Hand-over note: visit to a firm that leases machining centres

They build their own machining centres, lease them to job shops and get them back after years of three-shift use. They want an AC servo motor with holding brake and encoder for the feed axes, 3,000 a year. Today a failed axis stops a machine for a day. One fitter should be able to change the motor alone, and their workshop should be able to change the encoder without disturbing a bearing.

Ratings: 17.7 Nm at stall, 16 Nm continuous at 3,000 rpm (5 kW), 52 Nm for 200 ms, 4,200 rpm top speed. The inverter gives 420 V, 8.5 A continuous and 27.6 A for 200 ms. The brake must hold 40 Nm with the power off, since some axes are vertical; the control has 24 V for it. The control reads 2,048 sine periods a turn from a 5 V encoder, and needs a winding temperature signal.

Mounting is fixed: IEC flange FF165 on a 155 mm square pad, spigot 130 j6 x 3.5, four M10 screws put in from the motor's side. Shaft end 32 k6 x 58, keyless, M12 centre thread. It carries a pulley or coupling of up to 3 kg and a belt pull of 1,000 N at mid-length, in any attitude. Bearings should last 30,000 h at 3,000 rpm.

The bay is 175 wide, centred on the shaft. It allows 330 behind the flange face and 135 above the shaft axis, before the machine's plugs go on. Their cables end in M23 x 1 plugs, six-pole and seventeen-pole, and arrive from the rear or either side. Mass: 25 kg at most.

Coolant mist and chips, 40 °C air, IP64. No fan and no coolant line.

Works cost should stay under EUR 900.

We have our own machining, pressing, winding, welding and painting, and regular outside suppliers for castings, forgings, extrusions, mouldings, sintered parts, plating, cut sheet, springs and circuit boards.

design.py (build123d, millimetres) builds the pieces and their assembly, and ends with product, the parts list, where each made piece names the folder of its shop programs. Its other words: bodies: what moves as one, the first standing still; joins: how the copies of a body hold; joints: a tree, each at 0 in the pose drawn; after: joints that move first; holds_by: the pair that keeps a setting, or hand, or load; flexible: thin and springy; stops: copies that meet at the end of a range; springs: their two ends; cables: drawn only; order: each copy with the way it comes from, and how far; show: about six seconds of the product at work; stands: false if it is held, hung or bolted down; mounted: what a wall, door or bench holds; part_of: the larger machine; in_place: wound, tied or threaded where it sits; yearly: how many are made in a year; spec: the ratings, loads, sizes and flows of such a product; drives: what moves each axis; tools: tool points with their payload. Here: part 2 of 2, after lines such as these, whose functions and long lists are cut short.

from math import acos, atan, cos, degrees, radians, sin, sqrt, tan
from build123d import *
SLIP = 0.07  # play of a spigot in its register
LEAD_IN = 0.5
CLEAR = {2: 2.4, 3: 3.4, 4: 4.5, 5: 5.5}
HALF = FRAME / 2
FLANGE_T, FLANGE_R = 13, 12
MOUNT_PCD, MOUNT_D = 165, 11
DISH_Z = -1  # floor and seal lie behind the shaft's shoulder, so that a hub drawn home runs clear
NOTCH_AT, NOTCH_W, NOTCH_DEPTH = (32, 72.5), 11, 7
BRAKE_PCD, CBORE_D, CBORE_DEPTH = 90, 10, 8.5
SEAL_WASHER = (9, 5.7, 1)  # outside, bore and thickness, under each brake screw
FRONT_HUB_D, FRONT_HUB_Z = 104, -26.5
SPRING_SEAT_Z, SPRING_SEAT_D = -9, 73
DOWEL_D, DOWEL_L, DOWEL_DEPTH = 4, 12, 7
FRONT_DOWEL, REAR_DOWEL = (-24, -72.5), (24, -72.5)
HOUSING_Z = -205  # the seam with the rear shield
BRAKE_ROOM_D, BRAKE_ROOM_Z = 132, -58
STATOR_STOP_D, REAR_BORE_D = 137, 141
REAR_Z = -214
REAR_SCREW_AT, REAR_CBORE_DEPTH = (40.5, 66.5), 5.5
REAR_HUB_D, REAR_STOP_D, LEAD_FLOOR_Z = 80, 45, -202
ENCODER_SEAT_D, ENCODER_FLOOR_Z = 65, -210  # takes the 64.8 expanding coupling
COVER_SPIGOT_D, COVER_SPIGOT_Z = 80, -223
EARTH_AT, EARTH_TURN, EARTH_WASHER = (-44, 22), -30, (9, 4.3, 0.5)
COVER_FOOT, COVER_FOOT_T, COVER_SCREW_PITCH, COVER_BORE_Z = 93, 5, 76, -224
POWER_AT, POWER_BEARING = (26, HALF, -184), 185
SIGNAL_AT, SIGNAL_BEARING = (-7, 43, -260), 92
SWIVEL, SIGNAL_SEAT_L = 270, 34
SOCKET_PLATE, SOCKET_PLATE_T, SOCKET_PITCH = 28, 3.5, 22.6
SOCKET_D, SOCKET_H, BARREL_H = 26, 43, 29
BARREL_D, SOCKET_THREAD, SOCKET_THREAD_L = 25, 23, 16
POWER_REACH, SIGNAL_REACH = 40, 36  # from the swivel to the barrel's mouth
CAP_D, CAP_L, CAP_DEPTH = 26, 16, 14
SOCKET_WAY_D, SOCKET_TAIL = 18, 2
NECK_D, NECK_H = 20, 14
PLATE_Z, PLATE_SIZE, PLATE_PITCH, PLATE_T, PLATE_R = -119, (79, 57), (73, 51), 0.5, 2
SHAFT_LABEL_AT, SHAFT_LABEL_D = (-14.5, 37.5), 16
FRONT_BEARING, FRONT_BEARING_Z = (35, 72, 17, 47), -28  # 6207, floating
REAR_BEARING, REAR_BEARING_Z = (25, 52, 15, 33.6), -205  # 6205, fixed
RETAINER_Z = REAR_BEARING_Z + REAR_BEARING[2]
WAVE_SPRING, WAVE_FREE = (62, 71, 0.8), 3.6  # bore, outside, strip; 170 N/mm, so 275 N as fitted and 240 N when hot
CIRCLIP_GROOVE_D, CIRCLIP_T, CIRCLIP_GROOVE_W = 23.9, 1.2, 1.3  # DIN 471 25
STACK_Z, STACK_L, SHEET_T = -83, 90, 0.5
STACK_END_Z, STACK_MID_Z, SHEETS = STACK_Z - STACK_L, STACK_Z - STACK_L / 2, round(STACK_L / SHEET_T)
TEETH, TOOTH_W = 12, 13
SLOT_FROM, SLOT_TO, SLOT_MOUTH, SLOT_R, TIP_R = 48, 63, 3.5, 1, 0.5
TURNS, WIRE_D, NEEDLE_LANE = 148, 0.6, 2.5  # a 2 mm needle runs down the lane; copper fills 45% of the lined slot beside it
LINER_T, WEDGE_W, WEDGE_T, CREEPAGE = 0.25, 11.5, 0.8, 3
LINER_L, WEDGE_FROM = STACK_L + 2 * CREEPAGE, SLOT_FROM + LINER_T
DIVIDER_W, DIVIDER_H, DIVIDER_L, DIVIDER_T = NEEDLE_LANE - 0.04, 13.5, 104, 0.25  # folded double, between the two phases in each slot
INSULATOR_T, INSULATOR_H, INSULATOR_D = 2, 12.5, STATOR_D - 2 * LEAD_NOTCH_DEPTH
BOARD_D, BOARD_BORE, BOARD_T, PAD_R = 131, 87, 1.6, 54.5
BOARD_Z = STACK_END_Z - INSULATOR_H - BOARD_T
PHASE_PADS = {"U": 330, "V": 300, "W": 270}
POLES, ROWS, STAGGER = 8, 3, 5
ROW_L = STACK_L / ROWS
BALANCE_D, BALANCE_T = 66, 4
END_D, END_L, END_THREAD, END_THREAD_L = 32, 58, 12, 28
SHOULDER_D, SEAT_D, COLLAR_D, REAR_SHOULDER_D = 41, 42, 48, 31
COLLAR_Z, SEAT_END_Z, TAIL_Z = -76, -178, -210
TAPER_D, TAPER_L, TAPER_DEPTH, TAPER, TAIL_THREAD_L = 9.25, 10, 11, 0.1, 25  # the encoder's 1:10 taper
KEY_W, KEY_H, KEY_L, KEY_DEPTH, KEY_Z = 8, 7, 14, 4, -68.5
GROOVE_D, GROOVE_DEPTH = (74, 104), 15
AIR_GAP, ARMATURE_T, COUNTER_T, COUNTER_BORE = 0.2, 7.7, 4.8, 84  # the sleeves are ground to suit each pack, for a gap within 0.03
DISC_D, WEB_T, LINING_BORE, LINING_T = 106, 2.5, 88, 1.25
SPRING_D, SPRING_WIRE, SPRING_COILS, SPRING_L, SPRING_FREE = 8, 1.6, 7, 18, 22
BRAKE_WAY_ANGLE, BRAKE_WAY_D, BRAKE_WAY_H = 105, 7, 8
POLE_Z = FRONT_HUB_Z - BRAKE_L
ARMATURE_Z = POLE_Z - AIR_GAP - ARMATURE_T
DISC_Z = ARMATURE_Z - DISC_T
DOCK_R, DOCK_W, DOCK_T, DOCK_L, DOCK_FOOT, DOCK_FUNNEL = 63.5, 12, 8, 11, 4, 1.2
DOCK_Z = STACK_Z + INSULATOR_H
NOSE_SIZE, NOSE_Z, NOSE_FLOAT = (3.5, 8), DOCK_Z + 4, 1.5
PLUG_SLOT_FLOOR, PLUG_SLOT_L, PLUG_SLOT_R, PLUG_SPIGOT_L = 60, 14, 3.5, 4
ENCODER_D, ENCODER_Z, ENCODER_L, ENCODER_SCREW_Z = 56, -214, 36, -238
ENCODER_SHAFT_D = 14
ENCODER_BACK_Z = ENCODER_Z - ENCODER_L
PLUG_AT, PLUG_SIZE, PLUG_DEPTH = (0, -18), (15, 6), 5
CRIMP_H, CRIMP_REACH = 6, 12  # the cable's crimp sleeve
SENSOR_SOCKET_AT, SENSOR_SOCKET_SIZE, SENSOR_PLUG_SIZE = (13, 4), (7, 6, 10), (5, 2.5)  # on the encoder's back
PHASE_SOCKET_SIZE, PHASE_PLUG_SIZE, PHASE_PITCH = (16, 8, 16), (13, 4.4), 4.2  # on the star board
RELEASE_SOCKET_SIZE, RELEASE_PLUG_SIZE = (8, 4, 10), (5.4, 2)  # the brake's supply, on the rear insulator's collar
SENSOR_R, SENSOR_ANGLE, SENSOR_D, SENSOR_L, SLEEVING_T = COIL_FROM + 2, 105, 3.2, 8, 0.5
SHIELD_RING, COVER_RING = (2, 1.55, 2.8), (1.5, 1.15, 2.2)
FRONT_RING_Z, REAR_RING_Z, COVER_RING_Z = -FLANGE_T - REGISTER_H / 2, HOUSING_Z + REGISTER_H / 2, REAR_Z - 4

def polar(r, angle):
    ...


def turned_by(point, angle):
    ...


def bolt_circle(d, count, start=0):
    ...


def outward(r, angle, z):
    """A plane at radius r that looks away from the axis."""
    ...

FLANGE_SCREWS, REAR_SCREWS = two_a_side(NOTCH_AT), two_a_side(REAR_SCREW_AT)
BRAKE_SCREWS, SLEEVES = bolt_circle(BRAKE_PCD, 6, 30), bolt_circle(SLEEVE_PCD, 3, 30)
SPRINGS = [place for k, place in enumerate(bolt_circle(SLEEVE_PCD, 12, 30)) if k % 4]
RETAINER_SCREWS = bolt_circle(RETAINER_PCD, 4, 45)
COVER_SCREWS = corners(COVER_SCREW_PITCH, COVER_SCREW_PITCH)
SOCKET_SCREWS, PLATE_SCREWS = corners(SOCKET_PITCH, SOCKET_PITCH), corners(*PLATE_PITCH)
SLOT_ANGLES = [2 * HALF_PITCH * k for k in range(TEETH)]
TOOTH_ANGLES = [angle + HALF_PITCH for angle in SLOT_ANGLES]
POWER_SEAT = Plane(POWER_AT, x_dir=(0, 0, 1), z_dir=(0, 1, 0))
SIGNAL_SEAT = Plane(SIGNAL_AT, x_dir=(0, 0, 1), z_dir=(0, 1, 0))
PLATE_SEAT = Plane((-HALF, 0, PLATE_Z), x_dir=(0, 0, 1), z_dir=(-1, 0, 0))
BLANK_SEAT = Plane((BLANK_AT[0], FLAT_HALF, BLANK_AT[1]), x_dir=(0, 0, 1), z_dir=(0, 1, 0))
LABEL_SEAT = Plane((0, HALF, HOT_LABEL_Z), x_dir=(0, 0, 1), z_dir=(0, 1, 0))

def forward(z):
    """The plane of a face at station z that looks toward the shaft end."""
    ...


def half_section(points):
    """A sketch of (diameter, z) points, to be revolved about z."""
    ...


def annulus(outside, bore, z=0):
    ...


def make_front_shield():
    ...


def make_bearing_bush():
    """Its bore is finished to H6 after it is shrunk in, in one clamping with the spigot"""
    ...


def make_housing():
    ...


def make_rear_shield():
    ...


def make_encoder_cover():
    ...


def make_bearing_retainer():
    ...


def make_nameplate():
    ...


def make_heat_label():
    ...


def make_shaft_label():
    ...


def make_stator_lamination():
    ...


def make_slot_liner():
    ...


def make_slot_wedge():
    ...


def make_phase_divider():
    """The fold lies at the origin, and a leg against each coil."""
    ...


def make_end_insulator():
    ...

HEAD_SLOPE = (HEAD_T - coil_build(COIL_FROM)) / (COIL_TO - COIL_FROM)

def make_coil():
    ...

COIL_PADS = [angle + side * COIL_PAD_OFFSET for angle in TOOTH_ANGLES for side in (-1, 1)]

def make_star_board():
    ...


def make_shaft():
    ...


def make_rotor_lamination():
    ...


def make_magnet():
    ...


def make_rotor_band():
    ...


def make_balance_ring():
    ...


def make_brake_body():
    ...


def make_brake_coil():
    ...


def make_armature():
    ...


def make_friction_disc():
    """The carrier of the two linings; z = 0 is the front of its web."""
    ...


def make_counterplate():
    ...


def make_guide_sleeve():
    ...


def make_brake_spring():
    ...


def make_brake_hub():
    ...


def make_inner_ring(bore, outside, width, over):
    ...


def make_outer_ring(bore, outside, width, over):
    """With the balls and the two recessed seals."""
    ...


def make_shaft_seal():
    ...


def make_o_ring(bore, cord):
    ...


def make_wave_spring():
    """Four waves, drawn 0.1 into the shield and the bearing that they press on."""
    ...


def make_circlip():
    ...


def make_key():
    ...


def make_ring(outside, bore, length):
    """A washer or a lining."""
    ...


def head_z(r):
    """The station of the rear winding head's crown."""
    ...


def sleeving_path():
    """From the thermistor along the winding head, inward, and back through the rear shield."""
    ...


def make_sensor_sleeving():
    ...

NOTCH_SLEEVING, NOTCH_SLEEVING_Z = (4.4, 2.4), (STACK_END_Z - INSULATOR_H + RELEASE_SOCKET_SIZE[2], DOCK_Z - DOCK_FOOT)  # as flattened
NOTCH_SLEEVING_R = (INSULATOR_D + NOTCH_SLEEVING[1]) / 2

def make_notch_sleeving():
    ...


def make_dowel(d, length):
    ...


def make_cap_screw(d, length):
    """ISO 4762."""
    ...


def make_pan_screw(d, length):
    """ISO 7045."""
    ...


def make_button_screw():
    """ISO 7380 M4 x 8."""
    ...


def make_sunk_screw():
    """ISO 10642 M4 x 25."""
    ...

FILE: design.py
def make_encoder_body():
    coupling_w = 7
    with BuildPart() as body:
        # flange, housing and die-cast cap
        revolve(half_section([(ENCODER_SHAFT_D + 0.1, 0), (ENCODER_D - 8, 0), (ENCODER_D - 8, -10), (ENCODER_D, -10), (ENCODER_D, 2 - ENCODER_L),
                              (ENCODER_D - 4, -ENCODER_L), (ENCODER_SHAFT_D + 0.1, -ENCODER_L)]), Axis.Z)
        # stator coupling as expanded, on four spring arms
        extrude(annulus(ENCODER_SEAT_D, ENCODER_SEAT_D - 5), amount=-coupling_w)
        with BuildSketch():
            with PolarLocations(ENCODER_D / 2 - 1, 4):
                Rectangle(8, 10)
        extrude(amount=-1)
        # keyed socket of the 14-pin plug
        extrude(plug_section(PLUG_SIZE, PLUG_AT, -ENCODER_L), amount=PLUG_DEPTH, mode=Mode.SUBTRACT)
    return body.part


def plug_section(size, centre=(0, 0), z=0, grip=0):
    """A plug's outline with its coding rib."""
    w, h = size
    with BuildSketch(Plane((*centre, z))) as sketch:
        Rectangle(w + grip, h + grip)
        with Locations((0, h / 2)):
            Rectangle(w / 5, h / 3)
    return sketch.sketch


def make_encoder_plug():
    with BuildPart() as plug:
        extrude(plug_section(PLUG_SIZE, z=PLUG_DEPTH, grip=0.04), amount=-CRIMP_H - PLUG_DEPTH - 4)
        with Locations((-CRIMP_REACH / 2, 0, -CRIMP_H)):
            Cylinder(2.9, CRIMP_REACH, rotation=(0, 90, 0))
    return plug.part


def make_wire_socket(size, plug_size):
    with BuildPart() as socket:
        Box(*size, align=(Align.CENTER, Align.CENTER, Align.MAX))
        extrude(plug_section(plug_size), amount=-size[2] / 2, mode=Mode.SUBTRACT)
    return socket.part


def make_wire_plug(size, plug_size):
    with BuildPart() as plug:
        extrude(plug_section(plug_size, grip=0.04), amount=size[2] / 2, both=True)
    return plug.part


def nose_section(z, grow=0):
    """The brake plug's nose; two corners are rounded and the others square, as its key."""
    with BuildSketch(Plane((DOCK_R, 0, z))) as nose:
        Rectangle(NOSE_SIZE[0] + 2 * grow, NOSE_SIZE[1] + 2 * grow)
        fillet(nose.vertices().group_by(Axis.X)[-1], 1.6 + grow)
    return nose.sketch


def make_brake_plug():
    lead = 0.8
    with BuildPart() as plug:
        # foot in the body's slot, and the spigot that takes the coil's leads
        with BuildSketch(Plane((PLUG_SLOT_FLOOR, 0, POLE_Z + LEAD_IN))) as foot:
            Rectangle(DOCK_R + NOSE_SIZE[0] / 2 - PLUG_SLOT_FLOOR, DOCK_W - SLIP, align=(Align.MIN, Align.CENTER))
            fillet(foot.vertices().group_by(Axis.X)[0], PLUG_SLOT_R)
        extrude(amount=PLUG_SLOT_L - LEAD_IN)
        with BuildSketch(outward(DOCK_R, 0, POLE_Z + BRAKE_WAY_H)):
            Circle((BRAKE_WAY_D - SLIP) / 2)
        extrude(amount=PLUG_SLOT_FLOOR - PLUG_SPIGOT_L - DOCK_R)
        extrude(nose_section(NOSE_Z + lead), amount=POLE_Z + LEAD_IN - NOSE_Z - lead)
        loft([nose_section(NOSE_Z, -lead), nose_section(NOSE_Z + lead)], ruled=True)
    return plug.part


def make_brake_socket():
    mouth_z = DOCK_Z + DOCK_L
    with BuildPart() as socket:
        with BuildSketch(Plane((DOCK_R, 0, DOCK_Z - DOCK_FOOT))):
            RectangleRounded(DOCK_T, DOCK_W, 1)
        extrude(amount=DOCK_FOOT + DOCK_L)
        # the foot hooks over the insulator's collar
        with BuildSketch(forward(DOCK_Z)):
            Circle(INSULATOR_D / 2)
        extrude(amount=-DOCK_FOOT, mode=Mode.SUBTRACT)
        extrude(nose_section(NOSE_Z - NOSE_FLOAT), amount=DOCK_L, mode=Mode.SUBTRACT)
        loft([nose_section(mouth_z - 2 * DOCK_FUNNEL), nose_section(mouth_z, DOCK_FUNNEL)], ruled=True, mode=Mode.SUBTRACT)
    return socket.part


def make_encoder_shaft():
    seat_z, bore = ENCODER_SCREW_Z - TAIL_Z, CLEAR[5]
    with BuildPart() as shaft:
        revolve(half_section([(bore, TAPER_L), (TAPER_D - TAPER * TAPER_L, TAPER_L), (TAPER_D + 2 * TAPER, -2), (ENCODER_SHAFT_D, -2),
                              (ENCODER_SHAFT_D, seat_z), (bore, seat_z)]), Axis.Z)
    return shaft.part


def neck_section(play=0):
    """The socket's swivel neck with its retaining bead."""
    d, top = NECK_D + 2 * play, NECK_H + play
    return half_section([(0, SOCKET_PLATE_T), (d, SOCKET_PLATE_T), (d, NECK_H - 3 - play), (d + 2, NECK_H - 3 - play), (d + 2, top), (0, top)])


def make_socket_base():
    with BuildPart() as base:
        with BuildSketch():
            RectangleRounded(SOCKET_PLATE, SOCKET_PLATE, (SOCKET_PLATE - SOCKET_PITCH) / 2)
            with Locations(*SOCKET_SCREWS):
                Circle(3.2 / 2, mode=Mode.SUBTRACT)
        extrude(amount=SOCKET_PLATE_T)
        revolve(neck_section(), Axis.Z)
        # pilot, where the leads leave, and the O-ring's groove
        with BuildSketch():
            Circle(SOCKET_WAY_D / 2 - 0.1)
        extrude(amount=-SOCKET_TAIL)
        extrude(annulus(SOCKET_WAY_D + 0.4 + 2 * COVER_RING[2], SOCKET_WAY_D + 0.4), amount=COVER_RING[1], mode=Mode.SUBTRACT)
    return base.part


def make_socket_elbow(reach, pins, pin_d):
    barrel, mouth, collar = Plane.YZ.shift_origin((0, 0, BARREL_H)), 12, reach - SOCKET_THREAD_L
    with BuildPart() as elbow:
        with BuildSketch(forward(SOCKET_PLATE_T)):
            Circle(SOCKET_D / 2)
        extrude(amount=SOCKET_H - SOCKET_PLATE_T)
        fillet(elbow.edges().sort_by(Axis.Z)[-1], 1.5)
        # barrel, collar and M23 x 1 coupling thread
        for d, start, end in ((BARREL_D, 0, collar - 4), (SOCKET_D + 0.5, collar - 4, collar), (SOCKET_THREAD, collar, reach)):
            with BuildSketch(barrel.offset(start)):
                Circle(d / 2)
            extrude(amount=end - start)
        # mouth with its pins and coding key
        with BuildSketch(barrel.offset(reach)):
            Circle(SOCKET_THREAD / 2 - 1.5)
            with Locations((0, SOCKET_THREAD / 2 - 1.5)):
                Rectangle(2, 2, mode=Mode.SUBTRACT)
        extrude(amount=-mouth, mode=Mode.SUBTRACT)
        with BuildSketch(barrel.offset(reach - mouth)):
            with Locations(*pins):
                Circle(pin_d / 2)
        extrude(amount=mouth - 3)
        # lug and screw of the swivel's friction clamp
        with Locations((-SOCKET_D / 2, 0, 11.5)):
            Cylinder(3.5, 9)
        with Locations((-SOCKET_D / 2 - 1, 0, 17)):
            Cylinder(2.2, 2)
        revolve(neck_section(0.03), Axis.Z, mode=Mode.SUBTRACT)
    return elbow.part


def make_socket_cap():
    with BuildPart() as cap:
        with BuildSketch():
            Circle(CAP_D / 2)
        extrude(amount=CAP_L)
        fillet(cap.edges().sort_by(Axis.Z)[-1], 2)
        Hole(SOCKET_THREAD / 2, CAP_DEPTH)
        # grip flutes
        with BuildSketch(forward(3)):
            with PolarLocations(CAP_D / 2 + 3.6, 10):
                Circle(4)
        extrude(amount=CAP_L, mode=Mode.SUBTRACT)
    return cap.part


def make_thermistor():
    with BuildPart() as sensor:
        Box(SENSOR_D, SENSOR_L, SENSOR_D, align=(Align.CENTER, Align.CENTER, Align.MAX))
        fillet(sensor.edges().filter_by(Axis.Y), 0.8)
    return sensor.part


LUG_T, LUG_L, LUG_BARREL_D = 0.8, 14, 4


def make_earth_lug():
    with BuildPart() as lug:
        with BuildSketch():
            Circle(4)
            Rectangle(3, LUG_L, align=(Align.CENTER, Align.MIN))
            Circle(4.3 / 2, mode=Mode.SUBTRACT)
        extrude(amount=LUG_T)
        with Locations((0, LUG_L - 3, LUG_BARREL_D / 2 + 0.2)):
            Cylinder(LUG_BARREL_D / 2, 6, rotation=(90, 0, 0))
    return lug.part


# ---------------------------------------------------------------- assembly

MOTOR = Plane((0, 0, HALF), x_dir=(0, 1, 0), z_dir=(1, 0, 0))
REARWARD = Rot(180, 0, 0)
POWER, SIGNAL, PLATE = (MOTOR.location * seat.location for seat in (POWER_SEAT, SIGNAL_SEAT, PLATE_SEAT))
POWER_ELBOW, SIGNAL_ELBOW = POWER * Rot(0, 0, POWER_BEARING), SIGNAL * Rot(0, 0, SIGNAL_BEARING)
SENSOR_PLUG_Z = ENCODER_BACK_Z - SENSOR_SOCKET_SIZE[1] / 2
SENSOR_SOCKET = MOTOR.location * Location((*SENSOR_SOCKET_AT, SENSOR_PLUG_Z), (-90, 0, 0))
PHASE_PLUG_Z, RELEASE_PLUG_R = BOARD_Z - PHASE_SOCKET_SIZE[1] / 2, (INSULATOR_D + RELEASE_SOCKET_SIZE[1]) / 2
PHASE_SOCKET = MOTOR.location * Location((PAD_R, PHASE_SOCKET_SIZE[2] / 2, PHASE_PLUG_Z), (-90, 0, 0))
RELEASE_SOCKET = MOTOR.location * Location((*polar(RELEASE_PLUG_R, BRAKE_WAY_ANGLE), STACK_END_Z - INSULATOR_H), (0, 0, BRAKE_WAY_ANGLE + 90)) * REARWARD


def at(z, x=0, y=0, turn=0):
    """The place of a piece at station z."""
    return MOTOR.location * Location((x, y, z), (0, 0, turn))


def row_turn(row):
    return STAGGER * (row - (ROWS - 1) / 2)


def ring_size(d, ring):
    """Bore and cord of the O-ring as stretched into its groove in a spigot of diameter d."""
    return d - 2 * ring[1], ring[0]


FRONT_O_RING, REAR_O_RING = ring_size(BRAKE_ROOM_D, SHIELD_RING), ring_size(REAR_BORE_D, SHIELD_RING)
COVER_O_RING, SOCKET_O_RING = ring_size(COVER_SPIGOT_D, COVER_RING), (SOCKET_WAY_D + 1, COVER_RING[0])

if __name__ == "__main__":
    stator_sheet, rotor_sheet, magnet, coil = make_stator_lamination(), make_rotor_lamination(), make_magnet(), make_coil()
    liner, wedge, insulator, balance_ring = make_slot_liner(), make_slot_wedge(), make_end_insulator(), make_balance_ring()
    divider, sleeve, spring, socket_base, cap = make_phase_divider(), make_guide_sleeve(), make_brake_spring(), make_socket_base(), make_socket_cap()
    dowel, lining, seal_washer = make_dowel(DOWEL_D, DOWEL_L), make_ring(DISC_D, LINING_BORE, LINING_T), make_ring(*SEAL_WASHER)
    flange_screw, rear_screw, brake_screw, sunk_screw = make_cap_screw(5, 20), make_cap_screw(5, 16), make_cap_screw(5, 25), make_sunk_screw()
    retainer_screw, cover_screw = make_cap_screw(3, 25), make_cap_screw(4, 12)
    socket_screw, plate_screw, socket_ring = make_pan_screw(3, 8), make_pan_screw(2, 4), make_o_ring(*SOCKET_O_RING)
    assembly = Compound(children=[
        at(0) * make_housing(),  # Housing-1
        at(0) * make_front_shield(),  # Front shield-1
        at(0) * make_rear_shield(),  # Rear shield-1
        at(0) * make_encoder_cover(),  # Encoder cover-1
        *[at(-NOTCH_DEPTH, x, y) * flange_screw for x, y in FLANGE_SCREWS],  # Flange screw
        *[at(REAR_Z + REAR_CBORE_DEPTH, x, y) * REARWARD * rear_screw for x, y in REAR_SCREWS],  # Rear screw
        *[at(REAR_Z - COVER_FOOT_T, x, y) * REARWARD * cover_screw for x, y in COVER_SCREWS],  # Cover screw
        *[at(z - DOWEL_L / 2, *place) * dowel for place, z in ((FRONT_DOWEL, -FLANGE_T), (REAR_DOWEL, HOUSING_Z))],  # Dowel
        at(FRONT_RING_Z) * make_o_ring(*FRONT_O_RING),  # Front O-ring-1
        at(REAR_RING_Z) * make_o_ring(*REAR_O_RING),  # Rear O-ring-1
        at(COVER_RING_Z) * make_o_ring(*COVER_O_RING),  # Cover O-ring-1
        at(FRONT_HUB_Z) * make_bearing_bush(),  # Bearing bush-1
        at(DISH_Z) * make_shaft_seal(),  # Shaft seal-1
        *[at(STACK_Z - SHEET_T * (k + 1)) * stator_sheet for k in range(SHEETS)],  # Stator lamination
        at(NOTCH_SLEEVING_Z[0], *polar(NOTCH_SLEEVING_R, BRAKE_WAY_ANGLE), BRAKE_WAY_ANGLE) * make_notch_sleeving(),  # Notch sleeving-1
        at(STACK_Z) * insulator,  # End insulator-1
        at(STACK_END_Z) * REARWARD * insulator,  # End insulator-2
        *[at(STACK_MID_Z, turn=angle) * liner for angle in SLOT_ANGLES],  # Slot liner
        *[at(STACK_MID_Z, turn=angle) * Plane.YZ.offset(WEDGE_FROM).location * wedge for angle in SLOT_ANGLES],  # Slot wedge
        *[at(STACK_MID_Z, *polar(SLOT_TO - LINER_T, angle), angle) * divider for angle in SLOT_ANGLES],  # Phase divider
        *[at(STACK_MID_Z, turn=angle) * coil for angle in TOOTH_ANGLES],  # Stator coil
        at(BOARD_Z) * make_star_board(),  # Star board-1
        at(head_z(SENSOR_R), *polar(SENSOR_R, SENSOR_ANGLE), SENSOR_ANGLE) * Rot(0, degrees(atan(HEAD_SLOPE)), 0) * make_thermistor(),  # Thermistor-1
        PHASE_SOCKET * make_wire_socket(PHASE_SOCKET_SIZE, PHASE_PLUG_SIZE),  # Phase socket-1
        PHASE_SOCKET * make_wire_plug(PHASE_SOCKET_SIZE, PHASE_PLUG_SIZE),  # Phase plug-1
        RELEASE_SOCKET * make_wire_socket(RELEASE_SOCKET_SIZE, RELEASE_PLUG_SIZE),  # Release socket-1
        RELEASE_SOCKET * make_wire_plug(RELEASE_SOCKET_SIZE, RELEASE_PLUG_SIZE),  # Release plug-1
        at(0, turn=BRAKE_WAY_ANGLE) * make_brake_socket(),  # Brake socket-1
        at(0) * make_shaft(),  # Shaft-1
        *[at(STACK_Z - SHEET_T * (k + 1), turn=row_turn(k * ROWS // SHEETS)) * rotor_sheet for k in range(SHEETS)],  # Rotor lamination
        *[at(STACK_Z - ROW_L * (row + 0.5), turn=row_turn(row) + 360 * k / POLES) * magnet for row in range(ROWS) for k in range(POLES)],  # Rotor magnet
        at(STACK_END_Z) * make_rotor_band(),  # Rotor band-1
        *[at(z) * balance_ring for z in (STACK_Z, STACK_END_Z - BALANCE_T)],  # Balance ring
        at(FRONT_BEARING_Z) * make_inner_ring(*FRONT_BEARING),  # Front bearing inner-1
        at(FRONT_BEARING_Z) * make_outer_ring(*FRONT_BEARING),  # Front bearing outer-1
        at(SPRING_SEAT_Z) * make_wave_spring(),  # Wave spring-1
        at(REAR_BEARING_Z) * make_inner_ring(*REAR_BEARING),  # Rear bearing inner-1
        at(REAR_BEARING_Z) * make_outer_ring(*REAR_BEARING),  # Rear bearing outer-1
        at(REAR_BEARING_Z - CIRCLIP_T) * make_circlip(),  # Circlip-1
        at(RETAINER_Z) * make_bearing_retainer(),  # Bearing retainer-1
        *[at(ENCODER_FLOOR_Z, x, y) * REARWARD * retainer_screw for x, y in RETAINER_SCREWS],  # Retainer screw
        at(POLE_Z) * make_brake_body(),  # Brake body-1
        at(POLE_Z) * make_brake_coil(),  # Brake coil-1
        at(0, turn=BRAKE_WAY_ANGLE) * make_brake_plug(),  # Brake plug-1
        *[at(POLE_Z - AIR_GAP, x, y) * spring for x, y in SPRINGS],  # Brake spring
        *[at(DISC_Z, x, y) * sleeve for x, y in SLEEVES],  # Guide sleeve
        at(ARMATURE_Z) * make_armature(),  # Armature-1
        at(ARMATURE_Z - LINING_T) * make_friction_disc(),  # Friction disc-1
        *[at(z) * lining for z in (ARMATURE_Z - LINING_T, DISC_Z)],  # Brake lining
        at(DISC_Z - COUNTER_T) * make_counterplate(),  # Counterplate-1
        *[at(DISC_Z - COUNTER_T, x, y) * REARWARD * sunk_screw for x, y in SLEEVES],  # Counterplate screw
        *[at(-CBORE_DEPTH, x, y) * seal_washer for x, y in BRAKE_SCREWS],  # Sealing washer
        *[at(SEAL_WASHER[2] - CBORE_DEPTH, x, y) * brake_screw for x, y in BRAKE_SCREWS],  # Brake screw
        at(COLLAR_Z) * make_brake_hub(),  # Brake hub-1
        at(KEY_Z, SEAT_D / 2 - KEY_DEPTH) * make_key(),  # Hub key-1
        at(ENCODER_Z) * make_encoder_body(),  # Encoder body-1
        at(TAIL_Z) * make_encoder_shaft(),  # Encoder shaft-1
        at(ENCODER_SCREW_Z) * REARWARD * make_cap_screw(5, 50),  # Encoder screw-1
        at(ENCODER_BACK_Z, *PLUG_AT) * make_encoder_plug(),  # Encoder plug-1
        SENSOR_SOCKET * make_wire_socket(SENSOR_SOCKET_SIZE, SENSOR_PLUG_SIZE),  # Sensor socket-1
        SENSOR_SOCKET * make_wire_plug(SENSOR_SOCKET_SIZE, SENSOR_PLUG_SIZE),  # Sensor plug-1
        at(0) * make_sensor_sleeving(),  # Sensor sleeving-1
        at(LEAD_FLOOR_Z, *EARTH_AT, EARTH_TURN) * make_earth_lug(),  # Earth lug-1
        at(LEAD_FLOOR_Z + LUG_T, *EARTH_AT) * make_ring(*EARTH_WASHER),  # Earth washer-1
        at(LEAD_FLOOR_Z + LUG_T + EARTH_WASHER[2], *EARTH_AT) * make_pan_screw(4, 8),  # Earth screw-1
        POWER * socket_base,  # Power socket base-1
        POWER_ELBOW * make_socket_elbow(POWER_REACH, bolt_circle(12, 6), 2),  # Power socket elbow-1
        SIGNAL * socket_base,  # Signal socket base-1
        SIGNAL_ELBOW * make_socket_elbow(SIGNAL_REACH, bolt_circle(14, 11) + bolt_circle(7, 6), 1),  # Signal socket elbow-1
        POWER_ELBOW * Location((POWER_REACH - CAP_DEPTH, 0, BARREL_H), (0, 90, 0)) * cap,  # Socket cap-1
        SIGNAL_ELBOW * Location((SIGNAL_REACH - CAP_DEPTH, 0, BARREL_H), (0, 90, 0)) * cap,  # Socket cap-2
        *[seat * Pos(0, 0, COVER_RING[1] / 2) * socket_ring for seat in (POWER, SIGNAL)],  # Socket O-ring
        *[seat * Pos(x, y, SOCKET_PLATE_T) * socket_screw for seat in (POWER, SIGNAL) for x, y in SOCKET_SCREWS],  # Socket screw
        PLATE * make_nameplate(),  # Nameplate-1
        *[PLATE * Pos(x, y, PLATE_T) * plate_screw for x, y in PLATE_SCREWS],  # Nameplate screw
        at(0) * BLANK_SEAT.location * make_button_screw(),  # Blanking screw-1
        at(0) * LABEL_SEAT.location * make_heat_label(),  # Heat label-1
        at(DISH_Z, *SHAFT_LABEL_AT) * make_shaft_label(),  # Shaft label-1
    ])


def copies(name, count, first=1):
    return [f"{name}-{k}" for k in range(first, first + count)]


def spot(x, y, z):
    """A point of the motor in the product's frame."""
    return [z, x, y + HALF]


def lead(d, colour, *stations):
    """A lead through (point, direction) pairs of the motor."""
    return {"d": d, "finish": colour, "through": [["frame", spot(*point), [way[2], way[0], way[1]]] for point, way in stations]}


def made(folder, material, finish):
    return {"folder": folder, "material": material, "finish": finish}


def radial(angle):
    return [0, *polar(1, angle)]


def put(names, way, travel):
    return {"put": [names] if isinstance(names, str) else names, "from": way, "travel": travel}


FRONT, REAR, ABOVE, NEAR = [1, 0, 0], [-1, 0, 0], [0, 0, 1], [0, -1, 0]
AHEAD, ASTERN, UP, DOWN = (0, 0, 1), (0, 0, -1), (0, 1, 0), (0, -1, 0)
BLACK, PHASE_COLOURS = "#242126 paint", {1: "brown plastic", 0: "black plastic", -1: "grey plastic"}
STATOR_SHEETS, ROTOR_SHEETS = copies("Stator lamination", SHEETS), copies("Rotor lamination", SHEETS)
MAGNETS, COILS = copies("Rotor magnet", ROWS * POLES), copies("Stator coil", TEETH)
ENCODER = "rotary encoder ERN 1387, 2048 lines, 5 V 0.13 A, taper shaft and expanding clamp coupling"
POWER_SOCKET = "M23 angled power connector, 6 pins, 630 V 30 A, swivels on its own friction clamp"
SIGNAL_SOCKET = "M23 angled signal connector, 17 pins, swivels on its own friction clamp"


def tail(seat, dx, z):
    """Where a lead leaves the underside of a socket."""
    return seat[0] + dx, seat[1] - SOCKET_TAIL, z


def drop(dx):
    """From the power socket down between the star board and the rear shield."""
    z = BOARD_Z - 3.2
    return (tail(POWER_AT, dx, z), DOWN), ((POWER_AT[0] + dx, 61, z), DOWN)


def phase_feed(pole):
    """From the power socket to pole -1, 0 or 1 of the phase plug."""
    return lead(2.4, PHASE_COLOURS[pole], *drop(1.3 + 2.6 * pole), ((*polar(PAD_R + 3.2 * pole, 42), PHASE_PLUG_Z), (*polar(1, -52), 0)),
                ((PAD_R + PHASE_PITCH * pole, PHASE_SOCKET_SIZE[2], PHASE_PLUG_Z), DOWN))


def phase_link(pole):
    """From the phase socket to its pad on the star board, inside the pads before it."""
    angle, z = PHASE_PADS["VUW"[pole]], PHASE_PLUG_Z - 4
    past = [((*polar(PAD_R - PHASE_PITCH * (1 - pole), a), z), (*polar(1, a - 90), 0)) for a in PHASE_PADS.values() if a > angle]
    return lead(2.4, PHASE_COLOURS[pole], ((PAD_R + PHASE_PITCH * pole, -PHASE_SOCKET_SIZE[2] / 2, PHASE_PLUG_Z), DOWN), *past,
                ((*polar(PAD_R, angle + 8), z), (*polar(1, angle - 82), 0)), ((*polar(PAD_R, angle), BOARD_Z), AHEAD))


def brake_leads(side, colour):
    """Power socket to release plug; release socket to brake socket, through the stator's notch; brake plug to coil."""
    def way(r, z):
        return *turned_by((r, -0.9 * side), BRAKE_WAY_ANGLE), z

    start, plug_z = tail(POWER_AT, -6.6 - side / 2, POWER_AT[2] - 4.6 + 0.7 * side), STACK_END_Z - INSULATOR_H - RELEASE_SOCKET_SIZE[2] / 2
    inward, hole_z = (*polar(-1, BRAKE_WAY_ANGLE), 0), POLE_Z + BRAKE_WAY_H
    return [lead(1.6, colour, (start, DOWN), ((start[0], 66, start[2]), DOWN), ((10, 59 + side, plug_z - 3), (-1, 0, -0.2)),
                 ((-10, 61 + side, plug_z - 6), (-1, 0.4, 0)), (way(RELEASE_PLUG_R, plug_z), AHEAD)),
            lead(1.6, colour, *[(way(NOTCH_SLEEVING_R, z), AHEAD) for z in NOTCH_SLEEVING_Z]),
            lead(1.6, colour, *[(way(r, hole_z), inward) for r in (PLUG_SLOT_FLOOR - PLUG_SPIGOT_L, GROOVE_D[1] / 2 - 0.2)])]


def sensor_lead(side):
    plug_x, path = SENSOR_SOCKET_AT[0] + 0.6 * side, sleeving_path()
    in_sleeving = [(tuple(edge @ t + (edge % t).cross(Vector(normal)) * side / 2), tuple(edge % t))
                   for edge, t, normal in ((path[0], 0, ASTERN), (path[0], 0.5, ASTERN), (path[1], 0, ASTERN), (path[2], 0, UP), (path[2], 1, UP))]
    return lead(1, "white plastic", *in_sleeving,
                ((plug_x, ENCODER_D / 2 + 2, SENSOR_PLUG_Z + 7), ASTERN), ((plug_x, ENCODER_D / 2 - 7, SENSOR_PLUG_Z), DOWN),
                ((plug_x, SENSOR_SOCKET_AT[1] + SENSOR_SOCKET_SIZE[2] / 2, SENSOR_PLUG_Z), DOWN))

def sensor_core(side):
    """One of the two cores that leave the encoder cable at its plug."""
    x, y = SENSOR_SOCKET_AT[0] + 0.6 * side, SENSOR_SOCKET_AT[1] - SENSOR_SOCKET_SIZE[2]
    return lead(1, "white plastic", ((x, y, SENSOR_PLUG_Z), DOWN), ((x, PLUG_AT[1] + 5.5, SENSOR_PLUG_Z), DOWN),
                ((PLUG_AT[0] + PLUG_SIZE[0] / 2, PLUG_AT[1] - 0.6 * side, SENSOR_PLUG_Z), (-1, 0, 0)))


def encoder_cable():
    """With one spare turn, so that the cover comes off before the plugs are pulled."""
    z = ENCODER_BACK_Z - CRIMP_H
    return lead(4.5, "grey plastic", ((PLUG_AT[0] - CRIMP_REACH, PLUG_AT[1], z), (-1, 0, 0)), ((-32, 2, z), UP), ((-8, 26, z), (1, 0, 0)),
                ((20, -2, z - 8), DOWN), ((-2, -24, z - 10), (-1, 0, 0)), ((-23, -3, z - 10), UP), (tail(SIGNAL_AT, 0, SIGNAL_AT[2]), UP))


LUG_END = (EARTH_AT[0] + polar(LUG_L, 90 + EARTH_TURN)[0], EARTH_AT[1] + polar(LUG_L, 90 + EARTH_TURN)[1], LEAD_FLOOR_Z + LUG_BARREL_D / 2)
BRAKE_CONNECTOR = "keyed 2-pin blind-mate connector, 50 V 3 A, floating contacts"


def socket_screws(first, bearing):
    """They go straight down, with the elbow swivelled clear of each in turn"""
    return [{"put": [name], "path": [[0, 0, 9], [*turned_by((0, 9 if turned_by(hole, -bearing)[1] > 0 else -9), bearing), 0], [0, 0, 80]]}
            for name, hole in zip(copies("Socket screw", 4, first), SOCKET_SCREWS)]


product = {
    "name": "AC servo motor, 155 frame, with holding brake",
    "yearly": 3000,
    "pieces": {
        "Housing": made("housing", "aluminium 6063-T6", BLACK),
        "Front shield": made("front_shield", "aluminium A356", "aluminium"),  # its rim is sprayed black with the finished motor
        "Rear shield": made("rear_shield", "aluminium A356", BLACK),
        "Encoder cover": made("encoder_cover", "aluminium A380", BLACK),
        "Shaft": made("shaft", "steel C45", "steel"),
        # The strip of both cores comes with a bonding varnish
        "Stator lamination": made("stator_lamination", "electrical steel M400-50A", "steel"),
        "Rotor lamination": made("rotor_lamination", "electrical steel M400-50A", "steel"),
        "End insulator": made("end_insulator", "PPS-GF40", "#c9b98f plastic"),
        # Slot insulation for 155 C, as the core reaches 135 and the control trips at 150
        "Slot liner": {"bought": f"slot liner of aramid-faced polyester {LINER_T}, class F", "finish": "white plastic", "grams": 1.7},
        "Slot wedge": {"bought": f"slot wedge of aramid board {WEDGE_T}, class F", "finish": "white plastic", "grams": 1},
        "Phase divider": {"bought": f"phase divider of aramid-faced polyester {DIVIDER_T}, class F", "finish": "white plastic", "grams": 0.9},
        "Star board": made("star_board", "FR4", "green plastic"),
        "Balance ring": made("balance_ring", "steel C45", "steel"),
        "Bearing bush": made("bearing_bush", "steel C45", "steel"),
        "Bearing retainer": made("bearing_retainer", "mild steel S235", "zinc steel"),
        "Brake body": made("brake_body", "mild steel S235", "zinc steel"),
        "Armature": made("armature", "mild steel S235", "blackened steel"),
        "Friction disc": made("friction_disc", "aluminium 6061-T6", "aluminium"),
        "Counterplate": made("counterplate", "mild steel S235", "blackened steel"),
        "Guide sleeve": made("guide_sleeve", "stainless steel 303", "stainless steel"),
        "Brake spring": made("brake_spring", "spring steel", "steel"),  # silicon-chrome wire, which bears the heat
        "Brake hub": made("brake_hub", "steel C45", "steel"),
        "Nameplate": made("nameplate", "aluminium 5052-H32", "#303032 paint"),
        "Heat label": made("heat_label", "PET", "#f2e21c plastic"),
        "Shaft label": made("shaft_label", "PET", "#c0281e plastic"),
        "Stator coil": {"bought": f"enamelled copper winding wire {WIRE_D} mm class F, {TURNS} turns", "material": "copper", "finish": "copper", "grams": 94},
        "Brake coil": {"bought": "potted magnet coil 24 V 28 W, 750 turns of 0.475 mm", "material": "copper", "finish": "copper", "grams": 345},
        "Brake lining": {"bought": f"organic friction lining ring {DISC_D} x {LINING_BORE} x {LINING_T}, static friction 0.4, and 0.35 or more up to 200 C",
                         "finish": "#5b4130 plastic", "grams": 7},
        "Rotor magnet": {"bought": "NdFeB N42UH loaf magnet 29 x 30 x 4", "finish": "nickel", "grams": 21},
        "Rotor band": {"bought": "aramid roving tape in epoxy", "finish": "#c8a838 plastic", "grams": 11},
        "Thermistor": {"bought": "thermistor KTY84-130 in double shrink sleeve, reinforced insulation 4 kV, PTFE leads", "finish": "white plastic", "grams": 0.2},
        # Both bearings have FKM seals, C3 clearance and grease for 150 C
        "Front bearing inner": {"bought": "ball bearing 6207-2RS 35x72x17", "finish": "steel", "grams": 100},
        "Front bearing outer": {"bought": "ball bearing 6207-2RS 35x72x17", "finish": "steel", "grams": 190},
        "Rear bearing inner": {"bought": "BEARING 6205"},
        "Rear bearing outer": {"bought": "BEARING 6205"},
        "Wave spring": {"bought": "wave spring washer {} x {} x {}, free height {}".format(*WAVE_SPRING, WAVE_FREE), "material": "spring steel",
                        "finish": "blackened steel", "grams": 6, "flexible": True},
        "Circlip": {"bought": "circlip DIN 471 25 x 1.2", "material": "spring steel", "finish": "blackened steel", "grams": 2, "flexible": True},
        "Hub key": {"bought": "parallel key DIN 6885 A 8 x 7 x 14", "material": "steel C45", "finish": "steel", "grams": 5},
        "Shaft seal": {"bought": "radial shaft seal DIN 3760 AS 35 x 52 x 7 FKM", "material": "rubber FKM", "finish": "#4a2a1e rubber", "grams": 14},
        "Sealing washer": {"bought": "bonded sealing washer M5, 5.7 x 9 x 1, steel with FKM lip", "material": "mild steel S235", "finish": "zinc steel", "grams": 0.3},
        **{name: {"bought": f"ORING {int(bore)}x{cord}", "material": "rubber FKM"} for name, (bore, cord) in (
            ("Front O-ring", FRONT_O_RING), ("Rear O-ring", REAR_O_RING), ("Cover O-ring", COVER_O_RING), ("Socket O-ring", SOCKET_O_RING))},
        "Encoder body": {"bought": ENCODER, "finish": "aluminium", "grams": 215},
        "Encoder shaft": {"bought": ENCODER, "finish": "steel", "grams": 35},
        "Encoder plug": {"bought": "keyed 14-pin encoder plug with crimp sleeve", "finish": "grey plastic", "grams": 5},
        "Sensor socket": {"bought": "keyed 2-pin wire socket with self-adhesive base", "finish": "white plastic", "grams": 0.5},
        "Sensor plug": {"bought": "keyed 2-pin wire plug", "finish": "white plastic", "grams": 0.2},
        "Phase socket": {"bought": "keyed 3-pin wire socket 600 V 13 A, for 150 C", "finish": "white plastic", "grams": 3},
        "Phase plug": {"bought": "keyed 3-pin wire plug 600 V 13 A, for 150 C", "finish": "white plastic", "grams": 2},
        "Release socket": {"bought": "keyed 2-pin wire socket 3 A, for 150 C", "finish": "black plastic", "grams": 0.5},
        "Release plug": {"bought": "keyed 2-pin wire plug 3 A, for 150 C", "finish": "black plastic", "grams": 0.2},
        "Brake socket": {"bought": f"socket of a {BRAKE_CONNECTOR}", "finish": "black plastic", "grams": 1.5},
        "Brake plug": {"bought": f"plug of a {BRAKE_CONNECTOR}", "finish": "black plastic", "grams": 2},
        **{f"{name} sleeving": {"bought": f"silicone glass-braid sleeving 4 kV, bore {bore}", "finish": "#b5482a plastic", "grams": grams}
           for name, bore, grams in (("Notch", 3, 0.6), ("Sensor", 2.2, 0.4))},
        "Earth lug": {"bought": "ring terminal M4 for 1.5 mm2", "material": "copper", "finish": "tin", "grams": 1},
        **{f"{name} socket base": {"bought": unit, "material": "zinc", "finish": BLACK, "grams": 35}
           for name, unit in (("Power", POWER_SOCKET), ("Signal", SIGNAL_SOCKET))},
        **{f"{name} socket elbow": {"bought": unit, "material": "zinc", "finish": BLACK, "grams": 105, "threads": [
            {"male": True, "d": SOCKET_THREAD, "pitch": 1, "from": [reach - SOCKET_THREAD_L, 0, BARREL_H], "to": [reach, 0, BARREL_H]}]}
           for name, unit, reach in (("Power", POWER_SOCKET, POWER_REACH), ("Signal", SIGNAL_SOCKET, SIGNAL_REACH))},
        "Socket cap": {"bought": "M23 x 1 protective cap", "material": "PP", "finish": "#2a2426 plastic", "grams": 3, "threads": [
            {"male": False, "d": SOCKET_THREAD, "pitch": 1, "from": [0, 0, 0], "to": [0, 0, CAP_DEPTH]}]},
        # All screws but the earth screw come with a locking patch on the thread, DIN 267-27
        "Flange screw": {"bought": "ISO4762 M5x20", "finish": "blackened steel"},
        "Rear screw": {"bought": "ISO4762 M5x16", "finish": "blackened steel"},
        "Cover screw": {"bought": "ISO4762 M4x12", "finish": "blackened steel"},
        "Brake screw": {"bought": "ISO4762 M5x25", "finish": "zinc steel"},
        "Counterplate screw": {"bought": "ISO10642 M4x25"},
        "Retainer screw": {"bought": "ISO4762 M3x25"},
        "Encoder screw": {"bought": "ISO4762 M5x50"},
        "Earth screw": {"bought": "ISO7045 M4x8"},
        "Earth washer": {"bought": "DIN137 M4"},
        "Socket screw": {"bought": "ISO7045 M3x8", "finish": "blackened steel"},
        "Nameplate screw": {"bought": "ISO7045 M2x4", "finish": "stainless steel"},
        "Blanking screw": {"bought": "ISO7380 M4x8", "finish": "blackened steel"},
        "Dowel": {"bought": f"ISO2338 {DOWEL_D}x{DOWEL_L}"},
    },
    "bodies": {
        "frame": ["Housing-1"],
        # The friction disc also floats along its spline by as much as the air gap, and has its 0.11 degrees of play
        "rotor": ["Shaft-1", *ROTOR_SHEETS, *MAGNETS, "Rotor band-1", *copies("Balance ring", 2), "Front bearing inner-1", "Rear bearing inner-1",
                  "Circlip-1", "Brake hub-1", "Hub key-1", "Friction disc-1", *copies("Brake lining", 2), "Encoder shaft-1", "Encoder screw-1"],
        "armature": ["Armature-1"],
        "power elbow": ["Power socket elbow-1", "Socket cap-1"],
        "signal elbow": ["Signal socket elbow-1", "Socket cap-2"],
    },
    "joins": [
        *[[a, b, "glue"] for a, b in zip(STATOR_SHEETS, STATOR_SHEETS[1:])],
        # the stack and the bush drop into aluminium that is warmed to 180 C
        *[[sheet, "Housing-1", "press"] for sheet in STATOR_SHEETS], ["Bearing bush-1", "Front shield-1", "press"],
        *[[sheet, "Shaft-1", "press"] for sheet in ROTOR_SHEETS],
        # impregnating resin bonds all that touches in the wound stator, and the coil ends are soldered into the board
        ["End insulator-1", STATOR_SHEETS[0], "glue"], ["End insulator-2", STATOR_SHEETS[-1], "glue"],
        *[[coil, "End insulator-1", "glue"] for coil in COILS],
        *[[strip, coil, "glue"] for name in ("Slot liner", "Slot wedge", "Phase divider") for strip, coil in zip(copies(name, TEETH), COILS)],
        ["Star board-1", "End insulator-2", "glue"], ["Thermistor-1", COILS[TOOTH_ANGLES.index(SENSOR_ANGLE)], "glue"],
        ["Notch sleeving-1", "End insulator-1", "glue"], ["Sensor sleeving-1", "Thermistor-1", "glue"],
        ["Brake socket-1", "End insulator-1", "glue"], ["Release socket-1", "End insulator-2", "glue"], ["Phase socket-1", "Star board-1", "glue"],
        # each magnet is glued to all the sheets under it
        *[[magnet, ROTOR_SHEETS[(2 * (k // POLES) + 1) * SHEETS // (2 * ROWS)], "glue"] for k, magnet in enumerate(MAGNETS)],
        *[["Rotor band-1", magnet, "glue"] for magnet in MAGNETS],
        # these are warmed and shrunk on
        *[[name, "Shaft-1", "press"] for name in (*copies("Balance ring", 2), "Brake hub-1", "Front bearing inner-1")],
        ["Rear bearing inner-1", "Shaft-1", "press"],
        *[[dowel, "Housing-1", "press"] for dowel in copies("Dowel", 2)],  # tapped in, m6 in H7, and shut in by the shields
        ["Shaft seal-1", "Front shield-1", "press"], ["Brake coil-1", "Brake body-1", "glue"],
        ["Brake plug-1", "Brake body-1", "glue"],
        *[[lining, "Friction disc-1", "glue"] for lining in copies("Brake lining", 2)],  # bonded hot, then ground parallel
        ["Encoder body-1", "Rear shield-1", "clamp"], ["Sensor socket-1", "Encoder body-1", "glue"],
        # the plugs click in on catches of their own
        ["Encoder plug-1", "Encoder body-1", "press"], *[[f"{name} plug-1", f"{name} socket-1", "press"] for name in ("Sensor", "Phase", "Release")],
        ["Heat label-1", "Housing-1", "glue"], ["Shaft label-1", "Front shield-1", "glue"],
    ],
    "joints": [
        {"name": "shaft", "type": "hinge", "on": "frame", "moves": "rotor", "at": spot(0, 0, 0), "axis": FRONT, "after": {"brake release": AIR_GAP}},
        # the brake coil draws the armature forward, and the springs return it
        {"name": "brake release", "type": "slide", "on": "frame", "moves": "armature", "at": spot(0, 0, ARMATURE_Z), "axis": FRONT, "range": [0, AIR_GAP]},
        *[{"name": f"{name.lower()} swivel", "type": "hinge", "on": "frame", "moves": f"{name.lower()} elbow", "at": spot(*seat), "axis": ABOVE,
           "range": [180 - SWIVEL / 2 - bearing, 180 + SWIVEL / 2 - bearing], "holds_by": [f"{name} socket base-1", f"{name} socket elbow-1"]}
          for name, seat, bearing in (("Power", POWER_AT, POWER_BEARING), ("Signal", SIGNAL_AT, SIGNAL_BEARING))],
    ],
    "stops": [{"joint": "brake release", "at": 0, "between": ["Armature-1", "Brake lining-1"]},
              {"joint": "brake release", "at": AIR_GAP, "between": ["Armature-1", "Brake body-1"]}],
    "springs": [{"copy": name, "from": ["armature", spot(x, y, POLE_Z - AIR_GAP)], "to": ["frame", spot(x, y, POLE_Z - AIR_GAP + SPRING_L)]}
                for name, (x, y) in zip(copies("Brake spring", len(SPRINGS)), SPRINGS)],
    "drives": [{"joint": "shaft", "by": [STATOR_SHEETS[SHEETS // 2], MAGNETS[POLES]], "rated": 16, "peak": 52, "speed": 4200 * 6, "brake": True}],
    "tools": [{"on": "Shaft-1", "at": spot(0, 0, END_L / 2), "payload_kg": 3}],
    # Supplies, all from the machine's cabinet, which holds their fuses and whose stop circuit cuts the inverter and the brake supply:
    #   phases U, V, W: inverter, 420 V, 8.5 A at stall, 27.6 A for 200 ms; power socket, 1.5 mm2 leads, phase plug, star board, 12 coils
    #   earth: power socket, 1.5 mm2 lead, ring lug under its own screw in the rear shield; the casing's joint faces are bare
    #   brake: the control's 24 V output with its varistor, 1.17 A; power socket, release plug, two sleeved 0.5 mm2 leads in the stator's notch, brake plug, coil
    #   encoder: the control's 5 V, 0.13 A, and its 1 Vpp inputs; signal socket, screened cable, keyed plug
    #   thermistor: the control's 2 mA input, which trips the inverter at 150 C; two cores of that cable, keyed plug, double-insulated leads through the rear shield
    # Both sockets come with their leads and plugs crimped on; leads are tied down and bedded in silicone at pads and sleeving
    "cables": [
        *[part(pole) for pole in PHASE_COLOURS for part in (phase_feed, phase_link)],
        lead(2.4, "green plastic", *drop(-3.9), ((9, 46, LUG_END[2] + 3), (-1, 0, -0.3)), ((-22, 48, LUG_END[2]), (-1, -0.2, 0)), (LUG_END, (*polar(-1, 90 + EARTH_TURN), 0))),
        *brake_leads(1, "red plastic"), *brake_leads(-1, "blue plastic"), sensor_lead(1), sensor_lead(-1),
        sensor_core(1), sensor_core(-1), encoder_cable(),
        *[lead(WIRE_D, "copper", ((*polar(PAD_R, angle), head_z(PAD_R)), ASTERN), ((*polar(PAD_R, angle), BOARD_Z), ASTERN)) for angle in COIL_PADS],
    ],
    # The sheets are stacked, bonded and ground as packs, and the rotor's packs go on the shaft whole
    "order": [
        {"group": "stator", "steps": [
            {"put": STATOR_SHEETS[:1]}, *[put(sheet, REAR, 5) for sheet in STATOR_SHEETS[1:]],
            put(copies("Slot liner", TEETH), REAR, 100), put("End insulator-1", FRONT, 20), put("End insulator-2", REAR, 20),
            *[{"put": [coil], "in_place": "wound"} for coil in COILS],
            put(copies("Phase divider", TEETH), REAR, 115), put(copies("Slot wedge", TEETH), REAR, 110),
            put("Thermistor-1", REAR, 20), put("Sensor sleeving-1", REAR, 20), put("Star board-1", REAR, 50), put("Phase socket-1", REAR, 20),
            # the brake's leads are laid into the open notch, sleeved and with a socket on each end
            put("Notch sleeving-1", radial(BRAKE_WAY_ANGLE), 10), put("Brake socket-1", FRONT, 20), put("Release socket-1", radial(BRAKE_WAY_ANGLE), 10)]},
        {"group": "brake", "steps": [
            {"put": ["Brake body-1"]}, put("Brake coil-1", REAR, 25), put("Brake plug-1", radial(BRAKE_WAY_ANGLE), 20),
            put(copies("Brake spring", len(SPRINGS)), REAR, 25), put("Armature-1", REAR, 20), put(copies("Guide sleeve", 3), REAR, 20),
            {"group": "disc", "steps": [{"put": ["Friction disc-1"]}, put("Brake lining-1", FRONT, 10), put("Brake lining-2", REAR, 15)]},
            put("@disc", REAR, 20), put("Counterplate-1", REAR, 20), put(copies("Counterplate screw", 3), REAR, 30)]},
        {"group": "front end", "steps": [{"put": ["Front shield-1"]}, put("Bearing bush-1", REAR, 25), put("Front O-ring-1", REAR, 20)]},
        {"group": "rotor", "steps": [
            {"put": ["Shaft-1"]}, put("Balance ring-1", REAR, 135), *[put(sheet, REAR, 130) for sheet in ROTOR_SHEETS], put("Balance ring-2", REAR, 45),
            *[put(magnet, radial(row_turn(k // POLES) + 360 * k / POLES), 10) for k, magnet in enumerate(MAGNETS)],
            {"put": ["Rotor band-1"], "in_place": "wound"},
            put("Hub key-1", radial(0), 30), put("Brake hub-1", FRONT, 140),
            # 24 V on its plug holds the brake open until its six screws are tight, so that the free disc centres itself on the hub's chamfer
            put("@brake", FRONT, 135), put(["Front bearing inner-1", "Front bearing outer-1"], FRONT, 90), put("Wave spring-1", FRONT, 75),
            put("@front end", FRONT, 90), put(copies("Sealing washer", 6), FRONT, 15), put(copies("Brake screw", 6), FRONT, 40),
            put("Shaft seal-1", FRONT, 70)]},
        # the fixed bearing is clamped in its shield on the bench, with the retainer in view and held by its pilot
        {"group": "rear end", "steps": [
            {"put": ["Rear shield-1"]}, put(["Rear bearing inner-1", "Rear bearing outer-1"], FRONT, 25), put("Bearing retainer-1", FRONT, 15),
            put(copies("Retainer screw", 4), REAR, 45), put("Rear O-ring-1", FRONT, 25), put("Cover O-ring-1", REAR, 15),
            put("Earth lug-1", FRONT, 20), put("Earth washer-1", FRONT, 20), put("Earth screw-1", FRONT, 25)]},
        # a mandrel keyed into the slot mouths lowers the stator in, clocked to the front dowel's hole
        {"put": ["Housing-1"]}, put("@stator", REAR, 150), put("Dowel-1", FRONT, 15), put("Dowel-2", REAR, 15),
        # the power socket's plugs and earth lug drop through its hole one by one, and are plugged in at the open rear end
        put("Socket O-ring-1", ABOVE, 10), put(["Power socket base-1", "Power socket elbow-1"], ABOVE, 20), *socket_screws(1, POWER_BEARING),
        put("Phase plug-1", ABOVE, 12), put("Release plug-1", REAR, 25),
        put("@rotor", FRONT, 210), put(copies("Flange screw", 8), FRONT, 30),
        # the shield takes the earth lug beside the housing, and the thermistor's plug through its hole; a sleeve on the inner ring presses it home
        put("@rear end", REAR, 50), put("Circlip-1", REAR, 25), put(copies("Rear screw", 8), REAR, 30),
        put(["Encoder body-1", "Encoder shaft-1"], REAR, 30), put("Encoder screw-1", REAR, 70), put("Encoder plug-1", REAR, 15),
        put("Sensor socket-1", REAR, 10), put("Sensor plug-1", ABOVE, 25),
        put("Encoder cover-1", REAR, 65), put(copies("Cover screw", 4), REAR, 75),
        put("Socket O-ring-2", ABOVE, 10), put(["Signal socket base-1", "Signal socket elbow-1"], ABOVE, 10), *socket_screws(5, SIGNAL_BEARING),
        put("Socket cap-1", [*polar(1, POWER_BEARING), 0], 16), put("Socket cap-2", [*polar(1, SIGNAL_BEARING), 0], 16),
        put("Nameplate-1", NEAR, 10), put(copies("Nameplate screw", 4), NEAR, 10), put("Blanking screw-1", ABOVE, 15),
        put("Heat label-1", ABOVE, 10), put("Shaft label-1", FRONT, 10),
    ],
    "show": [
        {"move": {"power swivel": -135, "signal swivel": 140}, "seconds": 1},
        {"move": {"brake release": AIR_GAP}, "seconds": 0.3},
        {"move": {"shaft": 1080}, "seconds": 2.2, "steady": True},
        {"move": {"shaft": 0}, "seconds": 1.4},
        {"move": {"brake release": 0}, "seconds": 0.3},
        {"move": {"power swivel": 0, "signal swivel": 0}, "seconds": 1},
    ],
    "stands": False, "mounted": ["Front shield-1"], "part_of": "feed axis of a machine tool",
    "spec": {
        "grams": 20500, "volts": 420, "watts": 5000, "ip": 64, "mates": [["Front shield-1", f"PCD {MOUNT_PCD}"], ["Shaft-1", f"M{END_THREAD}"]],
        "loads": [{"joint": "shaft", "newton_metres": 52}, {"on": "Shaft-1", "newtons": 1000, "way": [0, 0, -1], "at": spot(0, 0, END_L / 2)}],
    },
}
